We need a modular six-legged climbing robot for our concrete inspection research. Today someone hangs on a rope to photograph bridge piers and tank walls. The robot should walk on floors, slopes and vertical walls of bare concrete: dry, dusty, sometimes porous, with nothing to hook into. We'll build two a year. Modular means that every leg is a complete machine. Take one off, put it on the bench, and it still moves, senses and holds on by itself. Any leg fits any place, and we swap them on site with hand tools.

It carries 1 kg of instruments bolted on top, and weighs no more than 15 kg without them. Standing, it has to fit our launch platform: 1.3 by 1.0 m, and 0.5 m high. I want 12 minutes of climbing on a charge, from 11.1 V lithium packs, because that's what our chargers take, and the packs must come out on site. With the other feet on the floor, it must be able to set a front foot flat on a wall, centred 300 mm up. It also carries our depth camera (90 x 25 x 25 mm, two M3 holes 45 mm apart in its back), which has to turn at least 80° to each side and 40° up and down.

Safety matters, since people stand next to it. It needs a stop button on the body, but on a wall a stop must not make it let go. It needs a point for a safety line that catches it after a 0.3 m drop. And no finger may reach anything that spins fast.

**Design reasoning**

**What the wall and the floor ask**

I plan for 13.4 kg plus 1 kg of instruments: 14.4 × 9.81 = 141 N. The robot moves one foot at a time. With a corner foot up, load on the opposite corner only shifts more onto a middle foot, so I plan for the other four to carry 141 / 4 = 35 N each.

On a wall the same 141 N pulls downward and also tips the robot outward. With its mass about 0.2 m off the wall and 0.54 m between upper and lower feet, the upper side must hold 141 × 0.2 / 0.54 = 52 N. With one upper foot lifted, the other takes nearly all of it. I size the foot's load path for 50 N.

**Main choices**

| Question | Chosen | Rejected, and why |
|---|---|---|
| Grip on porous concrete | Suction cup with a turbine in each foot | Magnets find no steel. A small vacuum pump moves too little air for a leaking edge |
| Energy | A pack in each leg | One body pack would send 750 W / 11.1 V = 68 A in all through six turning shoulders, and a removed leg would be dead |
| Stance | Feet drawn in for walking | Feet at the platform's 1.0 m limit put a cup 334 mm from its lift axis: 35 N × 0.334 m = 11.7 N m, about 8 after the leg's own weight, over twice the servo's lasting torque |
| Wrist | Two servos on a bevel differential | A separate spin servo in line adds 36 mm to the foot, and each axis then has one servo's torque |
| Links | Four bars between end collars | A tube needs openings along most of its length for the pack and the board |

**Seven axes in a leg**

Three shoulder axes, an elbow and a three-axis wrist place the cup flat and leave one freedom to steer the elbow clear. The upper arm is 236 mm and the forearm 287 mm. For walking, the cup stands 200 mm from the swing axis, 130 mm from the lift axis, and up to 148 mm from the latter at a stride's end.

| Axis | Asked | Given at stall (shoulder and elbow at 12 V; a pack's 11.1 V gives 8 % less) |
|---|---|---|
| Roll | Bending of the output: 35 N × 0.254 m = 8.9 N m before the leg's own weight is taken off; about 5 after (estimate) | 9.9 N m about its axis |
| Swing | About 6.4 N m with the leg stretched sideways on a wall (estimate) | 6.4 N m |
| Lift | 35 N × 0.13 m = 4.6 N m before the leg's own weight is taken off; about 2.8 after (estimate), and 3.4 at a stride's end | 9.9 N m |
| Elbow | Little on a floor: the cup is almost under it | 6.4 N m |
| Forearm roll | Turning a lifted foot | 1.6 N m through 26:33 teeth |
| Wrist pitch | 0.5 kg × 9.81 × 0.06 m = 0.3 N m, foot lifted | 2.8 N m |
| Cup spin | Turning a lifted foot | 3.5 N m through 39:54 teeth |

I count on 35 % of stall as lasting torque, 3.5 N m at the lift. A wall step may ask up to two thirds of stall, so climbing comes in short spells. The wide standing pose, with the cup 248 mm from the lift axis, asks 35 N × 0.248 m = 8.7 N m with a foot up, about 5.8 after the leg's own weight, and is not one to walk in.

**Shoulder forks that twist**

Two equal forks, bolted back to back and crossed, join swing and lift. Each straddles its servo, with the horn on one side and an idler on the other. Only the horn side carries torque, so all 9.9 N m twists the web where it narrows to 30 mm. At 3.04 mm thick the shear is 9,900 / (0.312 × 30 × 3.04²) = 114 MPa, just past the alloy's shear yield of about 113 MPa, so the controller must cap the lift servo's torque below stall; the two thirds that a wall step may ask make 76 MPa. The 2.28 mm sheet of the other brackets would see 200 MPa and yield.

The elbow fork is cranked, so that the forearm folds to 170°. Two pads land on the upper arm's bars at 171° and protect the main switch.

**A foot that holds on leaking concrete**

The impeller is 57 mm across. At 25,000 rpm its rim runs at 75 m/s, and ρu² = 1.2 × 75² = 6.7 kPa; I count on 5 kPa. Over the lip's 164 mm contact circle that is 106 N a cup. Five cups press with 530 N, and at a friction of 0.5 they carry 265 N against 141 N. That leaves out tilting: 141 / 5 = 28 N along the wall, 100 mm from the wrist's centre, turns each cup with 2.8 N m. Whether an upper cup's lip stays down under that and its 50 N pull has to be worked out.

The lip is soft silicone, with 24 studs underneath. Its barbed bead snaps into the cup plate. Guards leave slots of at most 3.4 mm at the inlet and 3.1 mm at the outlet. Under the inlet's guard a steel mesh with 0.5 mm openings keeps grit from the impeller; it is brushed clean before each climb.

In the wrist, the roll pinion has the hardest-worked teeth: 1.4 N m / 17.6 mm = 79 N at stall. With 6 mm of face, a module of 1.36 at mid-face and a form factor of 0.37 that is about 26 MPa, close to what printed ABS bears, so this servo needs a torque cap too, set from tests of printed teeth.

**Body, camera and fall line**

Two lattice plates clamp the six first servos, whose 58.5 mm cases serve as spacers. A leg comes off with four screws and one bus plug. The mast stands behind the instruments' holes and carries pan and tilt servos. An M10 eye hangs under a front corner, on a post that ties both plates; an M8 eye bears only 690 N sideways, and a fall can bring 940 N. The post is 15.9 mm thick and then bends at 940 N × 35 mm / 331 mm³ = 99 MPa, well under the alloy's yield.

The eye reaches 45 mm below the belly. Skids 48 mm deep stand under the front and the rear half, so that a lowered body doesn't rest on it. The front pair leaves the body's pack its way out. The controller lets an upper arm drop no further than 45° below level: at 62°, with the elbow bent as in the wide stance, the cup would strike skids and eye, while at 45° its edge stays about 30 mm below them.

**Making two a year**

| Pieces | Material | Process and what it asks |
|---|---|---|
| Body plates | 6061-T6 | Laser cut; flat, all holes in one cut |
| Adapter, forks, yoke | 5052-H32 | Laser cut and bent; inside radius at least the sheet's thickness |
| Link bars | 6061-T6, 6.35 mm square | Sawn and tapped |
| Anchor post, roll spindle, spacer, cap, pivot hubs | 6061-T6 | Turned |
| Collars, tray, cradles, wrist, gears, cup, turbine housing, mast, boxes, front skid | ABS | Filament printed; 0.15 mm a side round pushed-in pieces |
| Impeller | PA12 | Powder printed; closed passages need no support |
| Lip | Silicone | Pressed in a two-part mould; the bead must strip out |
| Boards | FR4 | Ordered assembled |

Servos, bearings, packs, turbine motors, grit meshes, computer, eye and stop button are bought.

**Wires, power and stopping**

Each 2.6 Ah pack feeds a fuse board beside it, then the leg board in the upper arm. The turbine's fuse lies ahead of the servo cut-off, so a servo fault leaves the suction on. An 18.7 V bus links the legs and feeds the body. Leads run along the bars, with slack loops at shoulder, elbow and wrist; a clip on the yoke keeps the foot's leads from under the lip.

The stop button opens a permit line. On a floor the legs lower the body, and 3 s later lose power. Otherwise the servos halt and hold, and the turbines run on. A leg on the bench gets its permit signal from a plug with a stop button of its own, which comes with the robot.

**Assembly and service**

Tape the servos' seams first, with 0.06 mm tape that passes in their 0.15 mm fits, but leave bare the faces that plates and collars press on. Build the foot, then the wrist and forearm, then the upper arm, and join each leg outward from its first servo. Screw eye, front skid and battery box to the lower plate. Clamp the legs between the plates, lay and tie the cables, tape over the free sockets, and fit the packs last. A leg's pack slides out behind a door with one screw; a foot comes off its gears with two pivot screws, once its leads are freed.

**Check against the brief**

| Target | Verdict |
|---|---|
| 15 kg | To be checked: 13.4 kg (estimate) leaves 1.6 kg, or 270 g a leg, for the roll bearings, whose weight has to be worked out |
| 1 kg of instruments | Not met yet: walking on a floor bends the roll servo's output beyond its catalogue side load. At a stride's end it also asks the lift servo for 35 N × 0.148 m = 5.2 N m, less 1.8 for the leg's own weight, or 3.4 of its lasting 3.5 N m at 14.4 kg; at a full 16 kg that becomes 4.0 N m, so the feet must be drawn in further or the stride shortened |
| 1.3 × 1.0 × 0.5 m standing | Met: 1.11 × 0.88 m, and under 0.45 m with the camera tilted up |
| Floors, slopes, walls | Not met yet: even without instruments, at 33 N a foot, walking bends the roll servo's output beyond its catalogue side load. Still to be tested: pressure and friction on dusty concrete are assumptions, and whether an upper cup's lip stays down has to be worked out |
| 12 minutes of climbing | Not met yet: 2.6 Ah / 11 A = 14 minutes would empty the pack. With the usual fifth left in it 11 minutes remain, and servo heat forces rests. It needs larger packs or a lower current, and then a test |
| Foot on a wall at 300 mm | Met in reach: with the elbow at 69° the wrist reaches 441 mm out from the lift axis at that height, to within a millimetre. The lift servo's torque with the leg so far out has to be worked out |
| Complete legs, swapped on site | To be tried: each leg has its own pack, controller and turbine, and the bench plug gives it the permit signal without which it wouldn't move alone; neither plug nor swap has been tried, and the plug isn't in the model yet. The bus leads are drawn in different lengths; all must be as long as the longest, so that any leg fits any place |
| Packs out on site | Met: one screw a leg, two at the body |
| Camera 80° and 40° | Met: 90° and 45° each way |
| Stop without letting go | To be tested |
| Fall line, 0.3 m | Met by sum for eye and post, if the line stretches at least 0.15 m in the catch: at 16 kg that makes 2 × 157 N × 0.45 m / 0.15 m = 940 N, against the eye's working loads of 230 kg × 9.81 = 2,260 N in line and 115 kg × 9.81 = 1,130 N sideways. A stiffer line must not be used. The plates' bending round the post is still to be calculated |
| Fingers | Met at both grilles: slots of 3.4 mm or less. The motor wires' 6 mm hole is to be tested with a finger probe |

Weak spots, accepted where no change is named:
- The whole leg hangs on the roll servo's bare horn. Horn and output bearing are wear parts, to be checked for play before each climb. A horn that breaks can drop a leg on whoever stands below, so each roll axis needs a bearing of its own to take the bending; its size has to be worked out, and it adds weight. The model that follows doesn't have this bearing; it and the swing limit below must be there before release.
- The swing servo can't hold the leg stretched sideways on a wall: at a pack's 11.1 V it stalls at 6.4 × 11.1 / 12 = 5.9 N m, below the 6.4 asked, so the controller must keep the legs drawn in there; how far has to be worked out.
- Against dusty concrete there is only a mesh at each inlet and tape over the servos' seams and free sockets, as the elbow fork leaves only 0.5 mm for a cover; the loss of suction and cooling has to be tested, and so has the dust that still gets in at the horns.
- The bus cannot carry a turbine, so one low pack ends the climb.
- After a power cut the wrist needs an accelerometer in the foot to settle its turn count.

design.py (build123d, millimetres) builds the pieces and their assembly, and ends with product, the parts list, where each made piece names the folder of its shop programs. Its other words: bodies: what moves as one, the first standing still; joins: how the copies of a body hold; joints: a tree, each at 0 in the pose drawn; couples: gears, screws, belts and cables; cables: drawn only; order: each copy with the way it comes from, and how far; show: about six seconds of the product at work; carries: the load of its use; yearly: how many are made in a year; spec: the ratings, loads, sizes and flows of such a product; drives: what moves each axis; tools: tool points with their payload; balances: it walks, flies, swims or balances. Part 1 of 4:

FILE: design.py
"""ROMERIN, a modular six-legged climbing robot: six self-contained legs of seven axes, each with a suction cup and its own turbine."""

from functools import cache
from math import acos, atan2, cos, degrees, hypot, pi, radians, sin, sqrt, tan

from build123d import *


# ---------------------------------------------------------------- Skeleton and stance
FRAME = 74  # the first servos stand on a square of this half side
HEADINGS = (-45, 0, 45, 135, 180, 225)  # the legs, anticlockwise from the front right
ROLL_TO_SWING = 53.5
SWING_TO_LIFT = 70
UPPER_ARM, ELBOW_DROP = 236, 17.5
FOREARM, FOREARM_RISE = 287, 22  # the forearm's centre line passes outside the elbow
FOOT = 100  # wrist centre to lip
LIFT, ELBOW = 55, 129.5  # stance, counted from the stretched leg
PITCH = 90 + LIFT - ELBOW  # lays the cups flat
RIDE_HEIGHT = FOOT + FOREARM * cos(radians(PITCH)) - FOREARM_RISE * sin(radians(PITCH)) - UPPER_ARM * sin(radians(LIFT)) + ELBOW_DROP * cos(radians(LIFT))

# ---------------------------------------------------------------- Holes and fits
CLEAR = {2: 2.4, 2.2: 2.5, 2.5: 2.9, 3: 3.4, 4: 4.5, 10: 11}
COARSE_M3 = 3.6  # ISO 273, where two prints meet on a pilot
COUNTERBORE = {2: 4.6, 2.5: 5.4, 3: 6.4}
COUNTERSINK = 6.8  # ISO 10642 M3
PILOT = 1.7  # for 2.2 tapping screws in ABS
INSERT_D, INSERT_L, INSERT_HOLE = 4, 4, 5  # brass heat-set inserts M3
PRINT_FIT, BENT_FIT = 0.15, 0.2  # a side, round a piece that is pushed into a print, or between two bent arms
BOND_GAP, REAMED_PRESS = 0.1, 0.01  # on a bearing's diameter: for epoxy in a print, and tight in metal
LEAD_IN = 0.5
BOARD_T = 1.6

# ---------------------------------------------------------------- Servos: axis along z, horn up, head of the case toward +x
LARGE_W, LARGE_HEAD, LARGE_TAIL, LARGE_D = 33.5, 13.75, 44.75, 44  # Dynamixel XH540
LARGE_END_HOLE, LARGE_SIDE_X, LARGE_SIDE_Z = 11, (-8, -40), 12
MEDIUM_W, MEDIUM_HEAD, MEDIUM_TAIL, MEDIUM_D = 40.2, 13, 48.1, 41  # Dynamixel MX-64
MEDIUM_FLANGES, MEDIUM_COVER_W, MEDIUM_COVER_TAIL = 34, 29, 41.6
MEDIUM_SIDE_X, MEDIUM_SIDE_Y, MEDIUM_TAIL_X, MEDIUM_TAIL_Y = (-8, -30), 17.3, -45.3, 11
HORN_FACE, HORN_T, HORN_PCD, LARGE_HORN_D, MEDIUM_HORN_D, SHAFT_D = 24.5, 4.5, 22, 26, 28, 10
SMALL_W, SMALL_HEAD, SMALL_TAIL, SMALL_D = 28.5, 11.25, 35.25, 34  # Dynamixel XL430
SMALL_SIDE_X, SMALL_SIDE_Z = (-8, -32), 6
SMALL_HORN_FACE, SMALL_HORN_D, SMALL_PCD, SMALL_PILOT_D, SMALL_PILOT_H = 19, 20.5, 16, 8, 1
MICRO_W, MICRO_HEAD, MICRO_TAIL, MICRO_D = 20, 9.5, 24.5, 23  # Dynamixel XL330
MICRO_BACK_X, MICRO_BACK_Y, MICRO_HORN_FACE, MICRO_HORN_D, MICRO_PCD = (7, -22), 7.5, 14.5, 16, 12
LARGE_SOCKET, MEDIUM_SOCKET, SMALL_SOCKET, MICRO_SOCKET = (-24, -10), -30, -5, (-10, -6.5)  # in both sides of each case
STATUS_LAMP, COVER_BLEND = (6, 3, 0.5), 1.5  # the lamp's window, sunk in the rear shell; the rounded edge of the MX-64's covers
IDLER_FLOAT = 0.7  # along its boss, for the scatter of a bent fork
CASE_THREAD, MEDIUM_THREAD = 5, 6  # depth of the tapped holes in the cases; those of the MX-64 pass through its flanges

# ---------------------------------------------------------------- Bent brackets: web on z = 0, arms rising at both ends of y
SHEET, BEND_R = 2.28, 2.3
FORK_INSIDE, FORK_W, FORK_REACH = 2 * HORN_FACE, 30, SWING_TO_LIFT / 2
FORK_SHEET, FORK_BEND_R, FORK_WEB_W = 3.04, 3.8, 36  # the whole lift torque twists a shoulder fork's web
FORK_BOLTS, FORK_SLOTS, FORK_SLOT = 25, (14.2, 19.2), (13, 2.5)
HORN_HOLE_D = 8
ADAPTER_W, ADAPTER_INSIDE = 34, MEDIUM_FLANGES + 2 * BENT_FIT
ADAPTER_H = ROLL_TO_SWING - MEDIUM_COVER_TAIL - 0.2
ELBOW_REACH, ELBOW_WEB_W, ELBOW_TIP_R, ELBOW_CRANK = 46, 36, 14.5, 50
ELBOW_BOLTS = (22, 27)  # across the web and along it
YOKE_INSIDE, YOKE_W, YOKE_TIP_R, YOKE_STRAIGHT, YOKE_DISC_D = 87.5, 36, 14, 8, 55  # its two bearings pass over the side gears' backs
YOKE_FLOOR = 33.9  # wrist centre to the inside of the web
YOKE_REACH = YOKE_FLOOR + SHEET

# ---------------------------------------------------------------- Links: x along the link, from the lift axis or the elbow
BAR, BAR_L, BAR_START, BAR_Y, BAR_Z = 6.35, 150, 55, 19, 16
BAR_END = BAR_START + BAR_L
BAR_TAP, CROSS_SCREW_X, CRADLE_SCREW_X = 9, 198.5, 124
COLLAR_H, COLLAR_W, COLLAR_CORNER_W, COLLAR_R, COLLAR_RIM, COLLAR_FLOOR = 44, 58, 51, 3, 0.8, 5
CROSS_SEAT = 25  # the cross screws bear this far from the centre line
SHOULDER_COLLAR_END, CHEEK_START, CHEEK_W, LUG_T = 70, 36, 31, 4
ELBOW_COLLAR_START, ELBOW_COLLAR_END = 192, UPPER_ARM - MEDIUM_W / 2
ELBOW_CHEEK_END, ELBOW_CHEEK_Y = 227, 24  # the cheeks lap over the elbow servo's covers, inside the fork
FOREARM_COLLAR_END = 68
SWITCH_X, SWITCH_CUTOUT, SWITCH_DEPTH = 60, (12.7, 19), 11  # on the inner face
SWITCH_BOSS_W, SWITCH_BOSS_H = 26, 7  # holds its tags off the fuse board, and folds in between the upper arm's bars
SWITCH_FACE = -COLLAR_H / 2 - SWITCH_BOSS_H
ELBOW_FOLD, FOLD_OVERRUN, FOLD_PAD_L, FOLD_PAD_W = 170, 1, 10, 7  # just past the elbow's range two pads beside the boss land on those bars, and keep the rocker off the tray
SWITCH_PANEL, SWITCH_BARB, SWITCH_TAG_Y, SWITCH_TAG_L = 2, 0.7, 3.5, 6
FUSE_BOARD_X, FUSE_BOARD_ENDS, FUSE_BOARD_W, FUSE_BOARD_TAB = 54.5, (-23, 25), 18, (24, 17.5)  # across the forearm collar, its socket open to the side
FUSE_BOARD_HOLES, FUSE_PINS, PIN_ROOM = [(s * 7.5, 13.5) for s in (-1, 1)], (-21.5, 18), 3.5
PILOT_PADS, OUTLET_PADS = ((-2.1, 12), (2.1, 12)), ((-19, 3), (-19, -3))  # for the switch's wires, and for plus and minus to the leg board
SENSE_PAD = (-16.8, 7.2)  # for the wire that tells the leg board how the switch stands
OUTLET_HOLE_D, XT60_PITCH, XT60_H = 2.5, 7.2, 8.2
TRAY_T, TRAY_W, TONGUE_W, TONGUE_L, TRAY_BOSS_D, TRAY_BOSS_H = 1.8, 44, 26, 3, 5.5, 3.6
TRAY_Z = -BAR_Z + BAR / 2
LEG_BOARD_L, LEG_BOARD_W, LEG_BOARD_X = 108, 44, 135
LEG_BOARD_Z = TRAY_Z + TRAY_T + TRAY_BOSS_H
LEG_BOARD_HOLES = [(x, y) for x in (-24, 50) for y in (-12.5, 12.5)]
LEG_PORTS = {"lift": (-10, -1), "swing": (5, -1), "wrist": (20, -1), "battery": (37.5, -1), "rocker": (49.8, -1),  # along the board, and which edge
             "bus": (-12, 1), "roll": (3.5, 1), "turbine": (20, 1), "sensors": (37.5, 1)}
ELBOW_PORT = (38, 3)  # stands upright
PEG_D, PEGS = 3, [(x, side * (LEG_BOARD_W / 2 - 4.68)) for name, (x, side) in LEG_PORTS.items() if name in ("lift", "swing", "wrist", "roll")]  # of the Micro-Fit 43650 sockets
BATTERY, BATTERY_LEAD_X, DOOR_NOTCH = (110, 44, 25), 82, 5  # its lead leaves the side that the door covers
CRADLE_T, CRADLE_TOP, LOOP_L, LOOP_OUT, LOOP_T, LOOP_Z = 2.3, 12.5, 30, 5.5, 3, 5
CRADLE_IN = BAR_Y + BAR / 2 + 0.1

# ---------------------------------------------------------------- Wrist: straight bevel gears, 20 degrees
MODULE, BACKLASH = 1.5, 0.3
PINION_TEETH, ROLL_TEETH, ROLL_FACE = 26, 33, 6
SIDE_TEETH, CROWN_TEETH, DIFF_FACE = 39, 54, 5.5
PINION_X, PINION_BACK, PINION_HUB = 217, 27.8, 20.8  # apex along the forearm; outer face and horn seat from the apex
HOUSING_START, HOUSING_END, HOUSING_W, HOUSING_R, HOUSING_SKIN = 179, 231, 2 * CROSS_SEAT, 4, 2
ROLL_BEARING = (17, 26, 5)  # two 6803
ROLL_BEARING_X, ROLL_RIB, ROLL_BOSS_D = 231.2, 2, 35
ROLL_BOSS_END = ROLL_BEARING_X + 2 * ROLL_BEARING[2] + ROLL_RIB
GUARD_IN, GUARD_OUT, GUARD_START, GUARD_END = 26.7, 28.4, 222, 243  # a skirt round the roll crown
CARRIER_W, CARRIER_T, CARRIER_NOSE, CARRIER_FLANGE_T = 54, 3.5, 9, 4
CARRIER_FLOOR = -SMALL_TAIL - PRINT_FIT
SPINDLE_FLANGE_D, SPINDLE_FLANGE_T, SPINDLE_PILOT_H, SPINDLE_PCD = 34, 4, 3, 26
SPINDLE_SHOULDER_D, SPINDLE_PLAY, SPINDLE_TAP = 19.8, 0.01, 8.5
SPACER_BORE, CAP_T, CAP_GAP = 17.1, 2.5, 0.3  # cap and spacer clamp both inner rings to the spindle's shoulder
SPINDLE_SHOULDER, SPINDLE_L = ROLL_BOSS_END - ROLL_BEARING_X, FOREARM + CARRIER_FLOOR - CARRIER_FLANGE_T - ROLL_BEARING_X  # from the cap
SIDE_HUB, SIDE_BACK, GEAR_WEB = SMALL_D / 2 + SMALL_HORN_FACE, 42.5, 4.2
SIDE_POCKET_R, SIDE_POCKET_H = (13, 22), 3  # a ring in the side gear's inner face that saves weight
PIVOT_BEARING, PIVOT_FLANGE = (4, 10, 4), (11.6, 0.8)  # MF104
PIVOT_Y = YOKE_INSIDE / 2 + SHEET + PIVOT_FLANGE[1] - PIVOT_BEARING[2]
PIVOT_SHOULDER, PIVOT_THREAD, PIVOT_HEAD, PIVOT_PLAY = 5, 4, (6, 3), 0.02  # shoulder screw 4 x 5, M3
HUB_FLANGE_D, HUB_FLANGE_T, HUB_BOSS_D, HUB_NOSE, HUB_TAIL, HUB_BORE_H = 21, 1.8, 10, (5.8, 0.6), (7, 1.2), 1.3  # the pivot hub, under the side gear's screws
HUB_SEAT = SIDE_HUB + GEAR_WEB - HUB_FLANGE_T
CLIP_X, CLIP_DROP, CLIP_BORE, CLIP_REACH, CLIP_W, CLIP_T = 4, 18, 8, 10, 8, 1  # a P-clip on the yoke keeps the foot's leads off the lip
SPIN_BEARING = (25, 37, 7)  # 6805
SPIN_SHOULDER_D, SPIN_OPENING_D, HOLDER_D, HOLDER_LIP, HOLDER_PCD = 28.5, 33.5, 45, 1.4, 46
CROWN_TOP, CROWN_WEB, CROWN_BACK, CROWN_SEAT = 22, 2.8, 33.2, 25.9  # down from the wrist centre
CROWN_PCD, CROWN_PILOT_D = 15, 5

# ---------------------------------------------------------------- Foot: z up from the lip
LIP_R, LIP_EDGE_R, LIP_KNEE, LIP_TOP_R, LIP_H = 85, 82, (65.5, 3.6), 61, 7.8
STUDS, STUD_PCD, STUD_D, STUD_TIP = 24, 141, 5, 0.6
BEAD_IN, BEAD_W, BEAD_H, BEAD_NECK, BEAD_BARB, BEAD_GAP = 63.2, 2.2, 2.6, 1, 0.6, 0.1  # the lip's bead, whose barb snaps behind a ledge in the plate's groove
BEADS, BEAD_ARC = 12, 21  # its gaps let air and spare sealant along the groove
PLATE_R, PLATE_STEP_R, PLATE_STEP_Z, PLATE_TOP = 73, 67, 11, 14
PLATE_WELL, RIM_POCKET_R, RIM_POCKET_W, RIM_POCKET_ARC, CAGE_POCKET_H = 10, 57.5, 6.5, 40, 3  # pockets that save weight
SPIGOT_R, SPIGOT_STEP_R, SPIGOT_Z = 24, 29, 5
RIBS, RIB_W, RIB_T, RIB_R, RIB_BEND, STRUT_Z, STRUT_T = 6, 10, 3.2, 65.5, 27, 28, 2.6
CAGE_IN, CAGE_OUT, CAGE_RING_T, CAGE_PCD = 53, 66.5, 4.8, 119
CAGE_TOP, CAGE_CAP_R, CAGE_CAP_T = 61, 38, 4.5
CAP_POCKET_R, CAP_POCKET_H = (26.5, 36), 2.7  # under the cap, between the ribs, to save weight
COUPLING_R, COUPLING_PILOT_R, COUPLING_T, COUPLING_PCD, COUPLING_BOTTOM = 26, 16, 2.4, 42, 57.5
KEY_R, KEY_W, KEY_H, KEY_ANGLE = 21, 10, 2.4, 30  # three notches in the cage's cap, between the screws, take the coupling's lugs
THREAD_D, THREAD_PITCH, THREAD_DEPTH, THREAD_PLAY, THREAD_START, THREAD_TURNS = 75, 2.5, 1, 0.25, 19, 6  # printed, with flanks at 45 degrees
TURBINE_OUT, TURBINE_IN, TURBINE_FLOOR, TURBINE_RIM, INLET_R = 36, 34, 17, 31.5, 9.5
TURBINE_PCD, TURBINE_BOSS_D, TURBINE_BOSS_Z = 66, 6, 22
INLET_RECESS, INLET_RECESS_H, PLATE_ARC_R, PLATE_ARC = (13, 21), 2.4, 26.5, (60, 2, 0.8)  # round the inlet; the arcs' angle, width and depth
LOCK_ANGLE, LOCK_Z, LOCK_SEAT = 300, 26, 40.2  # a screw through the cover's skirt keeps it tight; its pilot is drilled where the tightened cover's hole comes to lie
LOCK_LAND_R, LOCK_LAND_Z, LOCK_LAND_ARC = 31, (24, 29), 90  # the wall is thick wherever that may be, with 0.3 of scatter in the prints
GRILLE_BARS, GRILLE_BAR_W, GRILLE_PITCH, GRILLE_TOP = 4, 1, 4.4, 8.5  # finger guards, with slots under 4 (ISO 13857): bars across the inlet
VENT_RINGS, VENT_RING_W = (18.7, 23, 27.3), 1.2  # and rings across the vents
MESH_R, MESH_T, MESH_WIRE, MESH_PITCH, MESH_WIRES = 12.5, 0.4, 0.2, 2, 9  # against grit, under the inlet; drawn with fewer wires than it has
COVER_R, COVER_SKIRT, COVER_ROOF, COVER_TOP, VENT_R = 40.5, 20.3, 41, 45.8, (15, 31)
COVER_RIM, COVER_RECESS, SPOKE_W, COVER_PILOT = 37, 1.8, 10, (1.5, 2)  # the pilot's wall and depth in the housing
WIRE_SLOT_R, WIRE_SLOT_W = (14, 20), 6  # holds the motor's wires clear of its bell
IMPELLER_R, IMPELLER_TOP, IMPELLER_DISC, IMPELLER_HUB, EYE_R, EYE_Z, SHROUD_Z, SHROUD_T = 28.5, 23, 2, 17.5, 10, 7.5, (11, 18), 1.2
BLADES, BLADE_T, TIP_GAP, BALANCE_RIM = 10, 1.2, 0.8, (2, 0.8)
MOTOR_D, MOTOR_BASE, MOTOR_PCD, MOTOR_SHAFT_D, MOTOR_SHAFT_L, MOTOR_SHANK = 23, 3.5, 12, 5, 13, 4.5  # 1806 outrunner; its M5 shaft begins with a plain shank
RING_IN, RING_OUT, RING_EAR_R, RING_PLUG_ANGLE, RING_PLUG = 37.5, 51, 4, 120, (7, 18)
RING_R = (RING_IN + RING_OUT) / 2
ESC, ESC_R, ESC_ANGLE = (10, 18, 4), 44, 25

# ---------------------------------------------------------------- Body and camera mast
BODY_T, OUTER_BAR_W, INNER_FRAME, INNER_BAR_W, WINDOW_R = 3.04, 11, 34, 10, 4
SOCKET_WINDOW, SOCKET_HOLE_R, SOCKET_HOLE_D = (22, 11), 83, 6
BOTTOM_Z, TOP_Z = RIDE_HEIGHT - LARGE_TAIL - BODY_T, RIDE_HEIGHT + LARGE_HEAD
SPACER_L = 8
ANCHOR_HEADING, ANCHOR_R = 225, 72  # the fall line's eye hangs under a front corner, where a post ties both plates together beside the first servo
ANCHOR_POST_D, ANCHOR_POST_L, ANCHOR_TAP = 15.875, LARGE_HEAD + LARGE_TAIL, {10: 16, 4: 12}  # 5/8 inch bar, and the depth of each thread
EYE_THREAD, EYE_SHANK, EYE_COLLAR, EYE_RING, EYE_H, EYE_PAD_W = 10, 17, (25, 8), (25, 45), 45, 22  # DIN 580 M10, and its pad in the bottom plate
POST_THREAD, POST_PAD_W, LOCK_WASHER = 4, 16, (4.4, 7.6, 1.8)  # in the top plate, on a DIN 25201 washer
PAYLOAD_HOLES = (44, FRAME - INNER_FRAME)  # M3, in the two front bars
HUB, HUB_Y, HUB_HOLES = (84, 48), (INNER_FRAME + FRAME) / 2, (52, FRAME - INNER_FRAME)
HUB_BUS_PORTS = [(37, -16), (37, 0), (37, 16), (-37, 16), (-37, 0), (-37, -16)]  # one for each leg
HUB_PORTS = {"battery": (-13, -19), "computer": (11, -19), "pan and tilt": (0, 8), "stop": (-14, 19)}
COMPUTER, MAST_Y, MAST_HOLES = (76, 45), 15.5, (2 * INNER_FRAME, 37)
COMPUTER_PORTS, COMPUTER_SOCKET = {"camera": -18, "router": 0, "hub": 19}, (15, 14, 7)  # along its rear edge, where the plugs have room
BODY_BATTERY, ROUTER, ROUTER_X, BOX_T = (30, 60, 22), (18, 50, 12), 41, 2
BOX_PLAY, SKID_T, SKID_H, SKID_RAMP = 0.3, 3.5, 23.4, 6  # the side walls stand out under the floor, deeper than the anchor eye, and take a landing
SKID_HOLES, SKID_PAD = (48, FRAME - INNER_FRAME), (9, 8)  # a like pair of walls under the two front bars; width and height of its pads
BOX_DOOR_T, BOX_DOOR_W, BOX_DOOR_HOLES, LEAD_NOTCH = 2.5, 47, 39, 10
BOX_MOUTH, BOX_DEPTH = HUB_Y - BODY_BATTERY[1] / 2 - BOX_PLAY, BODY_BATTERY[2] + 2 * BOX_PLAY
BOX_BACK = 2 * HUB_Y - BOX_MOUTH + BOX_T
STOP_X, STOP_Z, STOP_PANEL_T, STOP_PANEL_END = -39, -12.5, 3.5, -54  # the stop button faces back from a panel on the battery box
STOP_THREAD, STOP_HOLE, STOP_HEAD, STOP_DEPTH, STOP_NUT = 16, 16.2, (29, 20.6), 18, (20, 4)  # IEC 60947-5-1, 16 mm
STOP_TAG_Y, STOP_TAG_L = 3, 5
MAST_BASE, MAST_BASE_T, POST, POST_Y, GUSSET_H, GUSSET_T = (77, 53), 4, 14, 35, 80, 7
PAN_Y, PAN_Z, HEAD_FLOOR, HEAD_WALL = 3, 146, 4.2, 2.5  # the pan horn above the top plate
TILT_Z, BRACKET_T = 46, 4.2  # the tilt axis above the pan horn
CAMERA, CAMERA_BACK, CAMERA_RISE, CAMERA_HOLES = (90, 25, 25), 21.5, 12, 45  # RealSense D435, from the tilt axis
CAMERA_THREAD, CAMERA_PLATE_T = 3.5, 5  # its two M3 holes take 3 mm of screw

# ---------------------------------------------------------------- Cables and their ties
VOLTS, STALL_AMPS = 11.1, {"roll": 4.9, "swing": 4.1, "lift": 4.9, "elbow": 4.1, "wrist": 3 * 1.3, "turbine": 10}  # the most on each lead of a leg
SERVO_LEAD, CORE = 3.4, 1.3  # three AWG 22 cores in a sheath, and one of them
TURBINE_LEAD, MOTOR_WIRE = 4.6, 1.8  # two AWG 18 cores and the throttle line; one of the motor's three AWG 20 wires
BUS_LEAD, SENSOR_LEAD, USB_LEAD, PILOT_WIRE = 3.6, 3, 3, 0.9
LEG_WIRE, BODY_WIRE = 3.5, 2.4  # battery wires in silicone, AWG 14 and 18
PLUG_L, USB_PLUG_L = 8, 22  # a lead stays straight so far out of its socket
TIE_W, TIE_T, TIE_HEAD = 3.6, 1, (4.5, 3)
SHOULDER_TIE_X, ELBOW_TIE_X, WRIST_TIE_X, MAST_TIE_Z = 60, 209, 184, 90
FOOT_TIE_ANGLE, FOOT_TIE_RISE = 90, 30  # its rib, and how far up that rib's arch
TIED = {  # the diameter of each cable in a tie, and its place across it
    "Shoulder tie": [*[(d, s * (COLLAR_W + d) / 2, z) for d, s, z in ((BUS_LEAD, 1, -2), (SERVO_LEAD, 1, 2), (SERVO_LEAD, -1, 0))], (SERVO_LEAD, -6, -(COLLAR_H + SERVO_LEAD) / 2)],
    "Elbow tie": [(d, s * (COLLAR_W + d) / 2, z) for d, s, z in ((TURBINE_LEAD, 1, -2), (SENSOR_LEAD, 1, 2), (LEG_WIRE, -1, 0), (LEG_WIRE, -1, 3.6), (SERVO_LEAD, -1, -3.6), (PILOT_WIRE, -1, 6))],
    "Wrist tie": [(d, y, -(COLLAR_H + d) / 2) for d, y in ((TURBINE_LEAD, 15), (SENSOR_LEAD, 19), (SERVO_LEAD, -17))],
    "Foot tie": [(d, 0, s * (RIB_W + d) / 2) for d, s in ((TURBINE_LEAD, -1), (SENSOR_LEAD, 1))],
    "Mast tie": [(d, x, (POST + d) / 2) for d, x in ((SERVO_LEAD, 2), (USB_LEAD, -2))]}

ON, UNDER, FROM_X = (Align.CENTER, Align.CENTER, Align.MIN), (Align.CENTER, Align.CENTER, Align.MAX), (Align.MIN, Align.CENTER, Align.CENTER)
SIDES = (-1, 1)


# ================================================================ Patterns, shared by the holes and their screws. A spot's z points out of the work.
def spot(x, y, z, out=(0, 0, 1), along=None):
    return Location(Plane((x, y, z), x_dir=along, z_dir=out))


def circle_of(count, pcd, z, start=0, up=1):
    return [Rot(0, 0, start + 360 * k / count) * spot(pcd / 2, 0, z, (0, 0, up)) for k in range(count)]


def grid_of(dx, dy, z, up=1, y=0):
    return [spot(i * dx / 2, y + j * dy / 2, z, (0, 0, up)) for i in SIDES for j in SIDES]


def raised(spots, by):
    return [s * Pos(0, 0, by) for s in spots]


def carried(frame, spots):
    return [frame * s for s in spots]


def holes(spots, d, depth):
    with Locations(*spots):
        Cylinder(d / 2, depth, align=UNDER, mode=Mode.SUBTRACT)


def lead_ins(spots, d, size=LEAD_IN):
    with Locations(*spots):
        Cone(d / 2, d / 2 + size, size, align=UNDER, mode=Mode.SUBTRACT)


def block(x, y, z, mode=Mode.ADD):
    """A box between the limits given along each axis."""
    with Locations((sum(x) / 2, sum(y) / 2, sum(z) / 2)):
        Box(abs(x[1] - x[0]), abs(y[1] - y[0]), abs(z[1] - z[0]), mode=mode)


def about(size, centre=0):
    return centre - size / 2, centre + size / 2


def section(*points):
    """Half a round piece, as (radius, z)."""
    with BuildSketch(Plane.XZ) as half:
        with BuildLine():
            Polyline(*points, close=True)
        make_face()
    return half.sketch


LARGE_END_SPOTS = [spot(x, s * LARGE_END_HOLE, 0, (way, 0, 0)) for x, way in ((LARGE_HEAD, 1), (-LARGE_TAIL, -1)) for s in SIDES]
LARGE_SIDE_SPOTS = [spot(x, s * LARGE_W / 2, t * LARGE_SIDE_Z, (0, s, 0)) for x in LARGE_SIDE_X for s in SIDES for t in SIDES]
MEDIUM_SIDE_SPOTS = [spot(x, s * MEDIUM_SIDE_Y, t * MEDIUM_FLANGES / 2, (0, 0, t)) for s in SIDES for x in MEDIUM_SIDE_X for t in SIDES]
MEDIUM_TAIL_SPOTS = [spot(MEDIUM_TAIL_X, s * MEDIUM_TAIL_Y, t * MEDIUM_FLANGES / 2, (0, 0, t)) for s in SIDES for t in SIDES]
SMALL_SIDE_SPOTS = [spot(x, s * SMALL_W / 2, t * SMALL_SIDE_Z, (0, s, 0)) for x, t in (*zip(SMALL_SIDE_X, (1, -1)), *zip(SMALL_SIDE_X, (-1, 1))) for s in SIDES]
MICRO_BACK_SPOTS = [spot(x, s * MICRO_BACK_Y, -MICRO_D / 2, (0, 0, -1)) for x in MICRO_BACK_X for s in SIDES]
HORN_SPOTS = circle_of(8, HORN_PCD, HORN_FACE)
IDLER_SPOTS = circle_of(8, HORN_PCD, -HORN_FACE, up=-1)
SMALL_HORN_SPOTS = circle_of(4, SMALL_PCD, SMALL_HORN_FACE, 45)
MICRO_HORN_SPOTS = circle_of(4, MICRO_PCD, MICRO_HORN_FACE, 45)
MOTOR_SPOTS = circle_of(4, MOTOR_PCD, COVER_ROOF, 45)
FORK_SPOTS = HORN_SPOTS[1::2] + IDLER_SPOTS[1::2]
LIFT_FORK_SPOTS = HORN_SPOTS + IDLER_SPOTS[1::2]

# Where each servo lies in the link that holds its case
ROLL_SERVO = spot(-HORN_FACE, 0, 0, (1, 0, 0), (0, 0, 1))
SWING_SERVO = Pos(ROLL_TO_SWING, 0, 0)
LIFT_SERVO = spot(0, 0, 0, (0, -1, 0), (-1, 0, 0))
ELBOW_SERVO = spot(UPPER_ARM, 0, -ELBOW_DROP, (0, -1, 0), (0, 0, -1))
FOREARM_SERVO = Pos(PINION_X, 0, PINION_HUB - SMALL_HORN_FACE)
WRIST_SERVOS = [spot(0, s * SMALL_D / 2, 0, (0, s, 0), (1, 0, 0)) for s in SIDES]
PAN_SERVO = spot(0, PAN_Y, PAN_Z - MICRO_HORN_FACE, along=(0, -1, 0))
TILT_SERVO = spot(0, 0, TILT_Z, (1, 0, 0), (0, 0, 1))

ADAPTER_SPOTS = [spot(s * MEDIUM_TAIL_Y, t * (ADAPTER_INSIDE / 2 + SHEET), ROLL_TO_SWING + MEDIUM_TAIL_X, (0, t, 0)) for s in SIDES for t in SIDES]
BAR_END_HOLE = spot(0, 0, 0, (-1, 0, 0))
SPINDLE_HOLES, SPINDLE_END_HOLE = circle_of(4, SPINDLE_PCD, SPINDLE_L, 45), spot(0, 0, CAP_GAP, (0, 0, -1))
HUB_HOLE, CLIP_HOLE = spot(0, 0, PIVOT_Y - HUB_BORE_H), spot(CLIP_X, YOKE_INSIDE / 2 + SHEET, YOKE_REACH - CLIP_DROP, (0, 1, 0), (1, 0, 0))
BAR_CORNERS = [(s * BAR_Y, t * BAR_Z) for t in SIDES for s in SIDES]
BAR_END_SPOTS = [spot(BAR_START - COLLAR_FLOOR, y, z, (-1, 0, 0)) for y, z in BAR_CORNERS]
CROSS_SPOTS = [spot(CROSS_SCREW_X, s * CROSS_SEAT, t * BAR_Z, (0, s, 0)) for t in SIDES for s in SIDES]
CRADLE_SPOTS = [spot(CRADLE_SCREW_X, s * (CRADLE_IN + CRADLE_T), -BAR_Z, (0, s, 0)) for s in SIDES]
CHEEK_SPOTS = carried(LIFT_SERVO, raised(LARGE_SIDE_SPOTS[4:], PRINT_FIT + LUG_T))
LUG_SPOTS = carried(ELBOW_SERVO, raised(MEDIUM_SIDE_SPOTS[:4], ELBOW_CHEEK_Y - MEDIUM_FLANGES / 2))
HOUSING_SPOTS = carried(FOREARM_SERVO, raised(SMALL_SIDE_SPOTS[:4], CARRIER_T))
CARRIER_SPOTS = [servo * s for servo in WRIST_SERVOS for s in raised(SMALL_SIDE_SPOTS[:4], PRINT_FIT + CARRIER_T)]
SPINDLE = spot(ROLL_BEARING_X - FOREARM, 0, 0, (1, 0, 0), (0, 0, 1))
SPINDLE_SPOTS = carried(SPINDLE, raised(SPINDLE_HOLES, CARRIER_FLANGE_T))
FUSE_BOARD = spot(FUSE_BOARD_X, 0, 0, (1, 0, 0), (0, 1, 0))
FUSE_BOARD_SPOTS = [FUSE_BOARD * Pos(x, y, 0) for x, y in FUSE_BOARD_HOLES]
ELBOW_FORK = spot(ELBOW_REACH, 0, 0, (-1, 0, 0), (0, 0, 1))
ELBOW_WEB_SPOTS = grid_of(*ELBOW_BOLTS, 0)
TRAY_SPOTS = [spot(LEG_BOARD_X + x, y, LEG_BOARD_Z) for x, y in LEG_BOARD_HOLES]
HOLDER_SPOTS = circle_of(4, HOLDER_PCD, 0, 45, -1)
CROWN_SPOTS = circle_of(3, CROWN_PCD, -CROWN_SEAT)
CROWN_INSERT_SPOTS = circle_of(3, CROWN_PCD, FOOT - YOKE_FLOOR)
COUPLING_SPOTS = circle_of(3, COUPLING_PCD, CAGE_TOP, 90)
CAGE_SPOTS = circle_of(RIBS, CAGE_PCD, PLATE_TOP)
TURBINE_SPOTS = circle_of(3, TURBINE_PCD, LIP_H, 60, -1)
LOCK_SPOT = Rot(0, 0, LOCK_ANGLE) * spot(LOCK_SEAT, 0, LOCK_Z, (1, 0, 0))
BOX_DOOR_SPOTS = [spot(s * BOX_DOOR_HOLES / 2, BOX_MOUTH, -BOX_DEPTH / 2, (0, -1, 0)) for s in SIDES]
HUB_SPOTS = grid_of(*HUB_HOLES, 0, y=HUB_Y)
SKID_SPOTS = grid_of(*SKID_HOLES, 0, y=-HUB_Y)
MAST_SPOTS = grid_of(*MAST_HOLES, 0, y=MAST_Y)
CAMERA_SPOTS = [spot(s * CAMERA_HOLES / 2, -CAMERA_BACK, CAMERA_RISE, (0, 1, 0)) for s in SIDES]
ANCHOR = Rot(0, 0, ANCHOR_HEADING) * Pos(ANCHOR_R, 0, 0)
POST_HOLES = {EYE_THREAD: spot(0, 0, 0, (0, 0, -1)), POST_THREAD: spot(0, 0, ANCHOR_POST_L)}
STOP_SPOT = spot(STOP_X, BOX_BACK, STOP_Z, (0, 1, 0), (0, 0, 1))
SOCKETS = [Rot(0, 0, heading) * Pos(FRAME * (sqrt(2) if heading % 90 else 1), 0, 0) for heading in HEADINGS]


# ================================================================ Body
def lattice(pad_w):
    """Two square frames, tied by diagonals that end in the four corner sockets. One corner is filled out for the anchor post."""
    corner, pad = FRAME * sqrt(2), FRAME - ANCHOR_R / sqrt(2) + pad_w / 2
    outer, inner = FRAME - OUTER_BAR_W / 2, INNER_FRAME + INNER_BAR_W / 2
    spoke = INNER_BAR_W / sqrt(2)
    knee = (corner - LARGE_D / 2 - 8) / sqrt(2)
    with BuildSketch() as window:
        with BuildLine():
            Polyline((inner, inner - spoke), (knee + spoke / 2, knee - spoke / 2), (outer, 2 * knee - outer), (outer, outer - 2 * knee), (knee + spoke / 2, spoke / 2 - knee), (inner, spoke - inner), close=True)
        make_face()
        fillet(window.vertices(), WINDOW_R)
    with BuildSketch() as plate:
        Rectangle(2 * FRAME + OUTER_BAR_W, 2 * FRAME + OUTER_BAR_W)
        with PolarLocations(corner, 4, 45):
            Rectangle(LARGE_D, LARGE_W)
        fillet(plate.vertices(), 3)
        RectangleRounded(2 * INNER_FRAME - INNER_BAR_W, 2 * INNER_FRAME - INNER_BAR_W, WINDOW_R, mode=Mode.SUBTRACT)
        with PolarLocations(0, 4):
            add(window.sketch, mode=Mode.SUBTRACT)
        with Locations(ANCHOR * Rot(0, 0, -45) * Pos(-pad_w / 2, -pad_w / 2)):
            Rectangle(pad, pad, align=Align.MIN)
        fillet(plate.vertices(Select.LAST), WINDOW_R)
        with PolarLocations(corner + 1, 4, 45):
            SlotOverall(*SOCKET_WINDOW, mode=Mode.SUBTRACT)
        with PolarLocations(SOCKET_HOLE_R, 4, 45):
            Circle(SOCKET_HOLE_D / 2, mode=Mode.SUBTRACT)
    return plate.sketch


def body_plate(screw_spots, anchor_thread, pad_w):
    with BuildPart() as plate:
        extrude(lattice(pad_w), amount=BODY_T)
        holes(raised([ANCHOR], BODY_T), CLEAR[anchor_thread], BODY_T)
        holes([socket * Pos(0, s * LARGE_END_HOLE, BODY_T) for socket in SOCKETS for s in SIDES], CLEAR[2.5], BODY_T)
        holes(raised(screw_spots, BODY_T), CLEAR[3], BODY_T)
    return plate.part


def make_top_plate():
    return body_plate(MAST_SPOTS + grid_of(*PAYLOAD_HOLES, 0, y=-HUB_Y), POST_THREAD, POST_PAD_W)


def make_bottom_plate():
    return body_plate(HUB_SPOTS + SKID_SPOTS, EYE_THREAD, EYE_PAD_W)


def make_anchor_post():
    with BuildPart() as post:
        Cylinder(ANCHOR_POST_D / 2, ANCHOR_POST_L, align=ON)
        for d, end in POST_HOLES.items():  # tapped
            holes([end], d, ANCHOR_TAP[d])
    return post.part


def make_battery_box():
    """Hangs under the bottom plate, whose bars close its two pockets. The pack slides out at the front."""
    half, end, (w, l, h) = BODY_BATTERY[0] / 2 + BOX_PLAY, 2 * HUB_Y - BOX_MOUTH, ROUTER
    with BuildPart() as box:
        block((-HUB_HOLES[0] / 2 - 5, ROUTER_X), about(HUB_HOLES[1] + 10, HUB_Y), (-BOX_T, 0))
        block(about(2 * half), (BOX_MOUTH, end + BOX_T), (-BOX_DEPTH - BOX_T, 0))
        with BuildSketch(Plane.YZ.offset(half), Plane.YZ.offset(-half - SKID_T)):
            Polygon((BOX_MOUTH, 0), (BOX_MOUTH, -BOX_DEPTH - BOX_T), (BOX_MOUTH + SKID_RAMP, -BOX_DEPTH - BOX_T - SKID_H), (end + BOX_T - SKID_RAMP, -BOX_DEPTH - BOX_T - SKID_H),
                    (end + BOX_T, -BOX_DEPTH - BOX_T), (end + BOX_T, 0), align=None)
        extrude(amount=SKID_T)
        block(about(BOX_DOOR_W), (BOX_MOUTH, BOX_MOUTH + INSERT_HOLE + 1.5), (-BOX_DEPTH - BOX_T, 0))  # posts for the door
        block(about(2 * half), (BOX_MOUTH, end), (-BOX_DEPTH, 0), Mode.SUBTRACT)
        with BuildSketch():
            with Locations((ROUTER_X, HUB_Y)):
                RectangleRounded(w + 2 * (BOX_T + PRINT_FIT), l + 2 * (BOX_T + PRINT_FIT), BOX_T)
        extrude(amount=-(h + PRINT_FIT + BOX_T))
        block(about(w + 2 * PRINT_FIT, ROUTER_X), about(l + 2 * PRINT_FIT, HUB_Y), (-h - PRINT_FIT, 0), Mode.SUBTRACT)
        block(about(LEAD_NOTCH, ROUTER_X), (HUB_Y, HUB_Y + l), (-LEAD_NOTCH, 0), Mode.SUBTRACT)  # way out for the router's lead
        gusset = HUB_Y + HUB_HOLES[1] / 2 - 10
        block((STOP_PANEL_END, -half), (gusset, BOX_BACK), (-BOX_T, 0))  # the stop button's panel, braced above and at its free end
        block((STOP_PANEL_END, -half), (BOX_BACK - STOP_PANEL_T, BOX_BACK), (-BOX_DEPTH - BOX_T, 0))
        with BuildSketch(Plane.YZ.offset(STOP_PANEL_END)):
            Polygon((gusset, 0), (gusset, -BOX_T), (BOX_BACK - STOP_PANEL_T, -BOX_DEPTH - BOX_T), (BOX_BACK - STOP_PANEL_T, 0), align=None)
        extrude(amount=BOX_T)
        holes([STOP_SPOT], STOP_HOLE, STOP_PANEL_T)
        holes(HUB_SPOTS, CLEAR[3], BOX_T)
        holes(BOX_DOOR_SPOTS, INSERT_D, INSERT_HOLE)
    return box.part


def make_front_skid():
    """Two walls as deep as those of the battery box, tied in front. The body's pack slides out between them."""
    (front, back), x, floor = about(SKID_HOLES[1] + SKID_PAD[0], -HUB_Y), SKID_HOLES[0] / 2, BOX_DEPTH + BOX_T
    with BuildPart() as skid:
        with BuildSketch(*[Plane.YZ.offset(s * x) for s in SIDES]):
            Polygon((front, 0), (front, -floor), (front + SKID_RAMP, -floor - SKID_H), (back - SKID_RAMP, -floor - SKID_H), (back, -floor), (back, 0), align=None)
        extrude(amount=SKID_T / 2, both=True)
        block(about(2 * x), (front, front + SKID_T), (-floor, 0))
        with Locations(*SKID_SPOTS):
            Box(SKID_PAD[0], SKID_PAD[0], SKID_PAD[1], align=UNDER)
        holes(SKID_SPOTS, INSERT_D, INSERT_HOLE + 1)
    return skid.part


def make_box_door():
    height = BOX_DEPTH + BOX_T - BOX_PLAY
    with BuildPart() as door:
        with BuildSketch(Plane.XZ.offset(-BOX_MOUTH)):
            with Locations((0, -BOX_PLAY - height / 2)):
                RectangleRounded(BOX_DOOR_W, height, 2)
            RectangleRounded(LEAD_NOTCH, 2 * LEAD_NOTCH, 2, mode=Mode.SUBTRACT)
        extrude(amount=BOX_DOOR_T)
        holes(raised(BOX_DOOR_SPOTS, BOX_DOOR_T), CLEAR[3], BOX_DOOR_T)
    return door.part


def make_hub_board():
    with BuildPart() as board:
        with BuildSketch():
            RectangleRounded(*HUB, 2)
        extrude(amount=BOARD_T)
        holes(grid_of(*HUB_HOLES, BOARD_T), 3.2, BOARD_T)
    return board.part


def make_mast():
    floor = PAN_Z - MICRO_HORN_FACE - MICRO_D / 2
    front, back, head_w = PAN_Y - MICRO_HEAD - PRINT_FIT - HEAD_WALL, POST_Y + POST / 2, MICRO_W + 2 * (PRINT_FIT + HEAD_WALL)
    toe = MAST_Y - MAST_BASE[1] / 2
    with BuildPart() as mast:
        with BuildSketch():
            with Locations((0, MAST_Y)):
                RectangleRounded(*MAST_BASE, 4)
            with Locations((0, MAST_Y + 1)), GridLocations(31, 0, 2, 1):
                RectangleRounded(22, 16, 3, mode=Mode.SUBTRACT)
        extrude(amount=MAST_BASE_T)
        with BuildSketch():
            with Locations((0, POST_Y)):
                RectangleRounded(POST, POST, 2)
        extrude(amount=floor)
        with BuildSketch(Plane.YZ):  # gusset toward the front
            Polygon((toe, MAST_BASE_T), (POST_Y, MAST_BASE_T), (POST_Y, GUSSET_H), (POST_Y - POST / 2, GUSSET_H), align=None)
        extrude(amount=GUSSET_T / 2, both=True)
        with BuildSketch(Plane.XZ.offset(-POST_Y)):  # gussets to both sides
            Polygon((-27, MAST_BASE_T), (27, MAST_BASE_T), (POST / 2 - 1, 26), (1 - POST / 2, 26), align=None)
        extrude(amount=GUSSET_T / 2, both=True)
        with BuildSketch(Plane.XY.offset(floor - HEAD_FLOOR)):  # head, with a well for the pan servo
            with Locations((0, (front + back) / 2)):
                RectangleRounded(head_w, back - front, 2)
        extrude(amount=HEAD_FLOOR + MICRO_D - 1)
        block(about(MICRO_W + 2 * PRINT_FIT), (PAN_Y - MICRO_HEAD - PRINT_FIT, PAN_Y + MICRO_TAIL + PRINT_FIT), (floor, PAN_Z), Mode.SUBTRACT)
        block(about(head_w), about(13, PAN_Y - MICRO_SOCKET[0]), (floor, floor + 10), Mode.SUBTRACT)  # windows for its plugs
        holes(carried(PAN_SERVO, raised(MICRO_BACK_SPOTS, HEAD_FLOOR)), CLEAR[2], HEAD_FLOOR)
        holes(raised(MAST_SPOTS, MAST_BASE_T), CLEAR[3], MAST_BASE_T)
    return mast.part


def make_pan_bracket():
    wall, reach = -MICRO_D / 2, MICRO_W / 2 + 3
    with BuildPart() as bracket:
        with BuildSketch():
            with Locations((-BRACKET_T / 2, 0)):
                RectangleRounded(MICRO_D + BRACKET_T, 2 * reach, 2)
        extrude(amount=BRACKET_T)
        with BuildSketch(Plane.YZ.offset(wall)):
            Polygon((2 - reach, 0), (reach - 2, 0), (reach - 2, TILT_Z + MICRO_HEAD + 1), (2 - reach, TILT_Z + MICRO_HEAD + 1), align=None)
        extrude(amount=-BRACKET_T)
        for s in SIDES:  # cheeks under the tilt servo
            block((wall, -wall - 2), (s * (reach - 5), s * (reach - 2)), (BRACKET_T, TILT_Z - MICRO_TAIL - PRINT_FIT))
        holes(circle_of(4, MICRO_PCD, BRACKET_T, 45), CLEAR[2], BRACKET_T)
        holes(carried(TILT_SERVO, raised(MICRO_BACK_SPOTS, BRACKET_T)), CLEAR[2], BRACKET_T)
    return bracket.part


def make_camera_bracket():
    plate = CAMERA_PLATE_T - CAMERA_BACK
    with BuildPart() as bracket:
        with BuildSketch(Plane.YZ.offset(MICRO_HORN_FACE)):
            Circle(MICRO_HORN_D / 2 + 1)
            Polygon((0, 0), (0, MICRO_HORN_D / 2 + 1), (plate, 2 * CAMERA_RISE), (plate, 0), (0, -MICRO_HORN_D / 2 - 1), align=None)
        extrude(amount=BRACKET_T)
        with BuildSketch(Plane.XZ.offset(-plate)):
            with Locations((0, CAMERA_RISE)):
                RectangleRounded(CAMERA_HOLES + 10, 2 * CAMERA_RISE, 3)
        extrude(amount=CAMERA_PLATE_T)
        holes(carried(Pos(0, 0, -TILT_Z) * TILT_SERVO, raised(MICRO_HORN_SPOTS, BRACKET_T)), CLEAR[2], BRACKET_T)
        holes(raised(CAMERA_SPOTS, CAMERA_PLATE_T), CLEAR[3], CAMERA_PLATE_T)
    return bracket.part


# ================================================================ Bent brackets
def channel(inside, height, sheet=SHEET, radius=BEND_R):
    """The section of a bracket, with its two bends."""
    with BuildSketch(Plane.YZ) as bent:
        with Locations((0, height)):
            RectangleRounded(inside + 2 * sheet, 2 * height, radius + sheet)
            RectangleRounded(inside, 2 * (height - sheet), radius, mode=Mode.SUBTRACT)
            Rectangle(2 * inside, 2 * height, align=(Align.CENTER, Align.MIN), mode=Mode.SUBTRACT)
    return bent.sketch


def horn_holes():
    with BuildSketch() as pattern:
        Circle(HORN_HOLE_D / 2)
        with PolarLocations(HORN_PCD / 2, len(HORN_SPOTS)):
            Circle(CLEAR[2.5] / 2)
    return pattern.sketch


def make_shoulder_adapter():
    with BuildPart() as adapter:
        extrude(channel(ADAPTER_INSIDE, ADAPTER_H), amount=ADAPTER_W / 2, both=True)
        fillet(adapter.edges().filter_by(Axis.Y).group_by(Axis.Z)[-1], 2)
        extrude(horn_holes(), amount=SHEET, mode=Mode.SUBTRACT)
        holes(ADAPTER_SPOTS, CLEAR[2.5], SHEET)
    return adapter.part


def make_shoulder_fork():
    with BuildPart() as fork:
        extrude(channel(FORK_INSIDE, FORK_REACH + FORK_W, FORK_SHEET, FORK_BEND_R), amount=FORK_W, both=True)
        with BuildSketch(Plane.XZ):
            Rectangle(FORK_W, FORK_REACH, align=(Align.CENTER, Align.MIN))
            with Locations((0, FORK_REACH)):
                Circle(FORK_W / 2)
                add(horn_holes(), mode=Mode.SUBTRACT)
            with Locations(*[(0, z) for z in FORK_SLOTS]):
                SlotOverall(*FORK_SLOT, mode=Mode.SUBTRACT)
        extrude(amount=FORK_INSIDE, both=True, mode=Mode.INTERSECT)
        with BuildSketch() as web:
            Rectangle(FORK_WEB_W, FORK_INSIDE - 2 * FORK_BEND_R)
            chamfer(web.vertices(), (FORK_WEB_W - FORK_W) / 2)
        extrude(amount=FORK_SHEET)
        holes(grid_of(FORK_BOLTS, FORK_BOLTS, FORK_SHEET), CLEAR[3], FORK_SHEET)
        holes([spot(0, 0, FORK_SHEET)], HORN_HOLE_D, FORK_SHEET)
    return fork.part


def make_elbow_fork():
    """Its arms are cranked, so that the elbow folds almost shut."""
    crank, half = radians(ELBOW_CRANK), ELBOW_WEB_W / 2
    tips = [(s * ELBOW_TIP_R * cos(crank) - FOREARM_RISE, ELBOW_REACH + s * ELBOW_TIP_R * sin(crank)) for s in SIDES]
    knees = [(s * half, z - (s * half - x) / tan(crank)) for s, (x, z) in zip(SIDES, tips)]
    with BuildPart() as fork:
        extrude(channel(FORK_INSIDE, 2 * ELBOW_REACH), amount=ELBOW_REACH, both=True)
        with BuildSketch(Plane.XZ) as arm:
            with BuildLine():
                Polyline(tips[0], knees[0], (-half, 0), (half, 0), knees[1], tips[1])
                TangentArc(tips[1], tips[0], tangent=(-sin(crank), cos(crank)))
            make_face()
            fillet(arm.vertices().sort_by(Axis.Y)[2:4], 4)
            with Locations((-FOREARM_RISE, ELBOW_REACH)):
                add(horn_holes(), mode=Mode.SUBTRACT)
        extrude(amount=FORK_INSIDE, both=True, mode=Mode.INTERSECT)
        holes(raised(ELBOW_WEB_SPOTS, SHEET), CLEAR[3], SHEET)
    return fork.part


def make_wrist_yoke():
    half, rise = YOKE_W / 2, YOKE_REACH - YOKE_STRAIGHT
    lean = acos(YOKE_TIP_R / hypot(half, rise)) - atan2(rise, half)
    tips = [(s * YOKE_TIP_R * cos(lean), YOKE_REACH + YOKE_TIP_R * sin(lean)) for s in SIDES]
    with BuildPart() as yoke:
        extrude(channel(YOKE_INSIDE, 2 * YOKE_REACH), amount=YOKE_W, both=True)
        with BuildSketch(Plane.XZ):
            with BuildLine():
                Polyline(tips[0], (-half, YOKE_STRAIGHT), (-half, 0), (half, 0), (half, YOKE_STRAIGHT), tips[1])
                ThreePointArc(tips[1], (0, YOKE_REACH + YOKE_TIP_R), tips[0])
            make_face()
            with Locations((0, YOKE_REACH)):
                Circle((PIVOT_BEARING[1] - REAMED_PRESS) / 2, mode=Mode.SUBTRACT)
        extrude(amount=YOKE_INSIDE, both=True, mode=Mode.INTERSECT)
        Cylinder(YOKE_DISC_D / 2, SHEET, align=ON)
        holes([spot(0, 0, SHEET)], SPIN_OPENING_D, SHEET)
        holes(HOLDER_SPOTS, CLEAR[3], SHEET)
        lead_ins(HOLDER_SPOTS, CLEAR[3], (COUNTERSINK - CLEAR[3]) / 2)
        holes([CLIP_HOLE], 3, SHEET)  # tapped M3
    return yoke.part


# ================================================================ Upper arm and forearm
def bar_cross_hole(x):
    return spot(x - BAR_START, BAR / 2, 0, (0, 1, 0))


def bar(cross_holes):
    with BuildPart() as rod:
        Box(BAR_L, BAR, BAR, align=FROM_X)
        holes([BAR_END_HOLE], 3, BAR_TAP)  # tapped M3
        holes([bar_cross_hole(x) for x in cross_holes], 3, BAR)
    return rod.part


def make_link_bar():
    return bar([CROSS_SCREW_X])


def make_cradle_bar():
    return bar([CROSS_SCREW_X, CRADLE_SCREW_X])

def collar_outline(x):
    """Flat above and below, bulged at the sides."""
    y, z = COLLAR_CORNER_W / 2, COLLAR_H / 2
    with BuildSketch(Plane.YZ.offset(x)) as outline:
        with BuildLine():
            for s in SIDES:
                Line((-y, s * z), (y, s * z))
                ThreePointArc((s * y, -z), (s * COLLAR_W / 2, 0), (s * y, z))
        make_face()
        fillet(outline.vertices(), COLLAR_R)
    return outline.sketch


def collar_blank(start, end):
    with BuildPart() as blank:
        extrude(collar_outline(start), amount=end - start)
        chamfer([edge for face in blank.faces().filter_by(Axis.X) for edge in face.edges()], COLLAR_RIM)
    return blank.part


def bar_sockets(mouth, floor):
    """Four square sockets, each with a lead-in."""
    size, way = BAR + 2 * PRINT_FIT, 1 if floor > mouth else -1
    with BuildPart() as socket:
        with BuildSketch():
            Rectangle(size + 2 * LEAD_IN, size + 2 * LEAD_IN)
        extrude(amount=LEAD_IN, taper=45)
        Box(size, size, abs(floor - mouth), align=ON)
    with Locations(*[spot(mouth, y, z, (way, 0, 0), (0, 1, 0)) for y, z in BAR_CORNERS]):
        add(socket.part, mode=Mode.SUBTRACT)


def tray_seat(mouth, way):
    """A slot for the tray's tongue, and a pocket above it that saves weight."""
    block((mouth, mouth + way * (TONGUE_L + 0.3)), about(TONGUE_W + 2 * PRINT_FIT), (TRAY_Z - PRINT_FIT, TRAY_Z + TRAY_T + PRINT_FIT), Mode.SUBTRACT)
    block((mouth, mouth + way * 15), about(TONGUE_W), (TRAY_Z + TRAY_T + 2.5, BAR_Z + 2), Mode.SUBTRACT)


def make_shoulder_collar():
    with BuildPart() as collar:
        add(collar_blank(LARGE_TAIL, SHOULDER_COLLAR_END))
        for s in SIDES:  # cheeks on the lift servo
            block((CHEEK_START, LARGE_TAIL), about(CHEEK_W), (s * (LARGE_W / 2 + PRINT_FIT), s * (LARGE_W / 2 + PRINT_FIT + LUG_T)))
        chamfer([e for e in collar.edges().filter_by(Axis.Y).group_by(Axis.X)[0] if abs(e.center().Z) < LARGE_W / 2 + 1], LEAD_IN)
        holes(CHEEK_SPOTS, CLEAR[2.5], LUG_T)
        bar_sockets(SHOULDER_COLLAR_END, BAR_START)
        tray_seat(SHOULDER_COLLAR_END, -1)
        holes(BAR_END_SPOTS, CLEAR[3], COLLAR_FLOOR)
        holes(raised(BAR_END_SPOTS, BAR_START - COLLAR_FLOOR - LARGE_TAIL), COUNTERBORE[3], BAR_START - COLLAR_FLOOR - LARGE_TAIL)
    return collar.part


def make_elbow_collar():
    flange, cover, step = MEDIUM_FLANGES / 2 + PRINT_FIT, MEDIUM_D / 2 + PRINT_FIT, UPPER_ARM - MEDIUM_COVER_W / 2 - PRINT_FIT
    low, high = -ELBOW_DROP - MEDIUM_SIDE_X[0] - 6, -ELBOW_DROP - MEDIUM_SIDE_X[1] + 6
    with BuildPart() as collar:
        add(collar_blank(ELBOW_COLLAR_START, ELBOW_COLLAR_END))
        with BuildSketch(Plane.XY.offset(low)):  # stepped cheeks on the elbow servo, each step with a lead-in
            for s in SIDES:
                Polygon(*[(x, s * y) for x, y in ((ELBOW_COLLAR_END, flange), (step - LEAD_IN, flange), (step, flange + LEAD_IN), (step, cover), (ELBOW_CHEEK_END - LEAD_IN, cover),
                                                  (ELBOW_CHEEK_END, cover + LEAD_IN), (ELBOW_CHEEK_END, ELBOW_CHEEK_Y), (ELBOW_COLLAR_END, ELBOW_CHEEK_Y))][::s], align=None)
        extrude(amount=high - low)
        with Locations(ELBOW_SERVO):  # clear of horn and idler
            Cylinder(UPPER_ARM - step + LEAD_IN / 2, 2 * ELBOW_CHEEK_Y, mode=Mode.SUBTRACT)
        holes(LUG_SPOTS, CLEAR[2.5], ELBOW_CHEEK_Y - flange)
        bar_sockets(ELBOW_COLLAR_START, BAR_END + 0.3)
        tray_seat(ELBOW_COLLAR_START, 1)
        block((ELBOW_COLLAR_START, ELBOW_COLLAR_END), about(8), about(12, -ELBOW_DROP - MEDIUM_SOCKET), Mode.SUBTRACT)  # way to the elbow servo's socket
        holes(CROSS_SPOTS, CLEAR[3], CROSS_SEAT - BAR_Y)
        holes(raised(CROSS_SPOTS, 5), COUNTERBORE[3], 5)
    return collar.part


def make_board_tray():
    start, end = SHOULDER_COLLAR_END + PRINT_FIT, ELBOW_COLLAR_START - PRINT_FIT
    with BuildPart() as tray:
        with BuildSketch(Plane.XY.offset(TRAY_Z)):
            with Locations(((start + end) / 2, 0)):
                RectangleRounded(end - start, TRAY_W, 3)
                RectangleRounded(end - start + 2 * TONGUE_L, TONGUE_W, 1)
            with Locations((LEG_BOARD_X - LEG_BOARD_L / 2 + 10, 0)):  # window under the aerial
                RectangleRounded(18, 18, 3, mode=Mode.SUBTRACT)
        extrude(amount=TRAY_T)
        with Locations(*TRAY_SPOTS):
            Cylinder(TRAY_BOSS_D / 2, TRAY_BOSS_H, align=UNDER)
        holes(TRAY_SPOTS, PILOT, TRAY_BOSS_H + TRAY_T)
    return tray.part


def make_leg_board():
    with BuildPart() as board:
        with BuildSketch():
            RectangleRounded(LEG_BOARD_L, LEG_BOARD_W, 2)
            with Locations(*LEG_BOARD_HOLES):
                Circle(CLEAR[2.2] / 2, mode=Mode.SUBTRACT)
            with Locations(*PEGS):
                Circle(PEG_D / 2, mode=Mode.SUBTRACT)
        extrude(amount=BOARD_T)
    return board.part
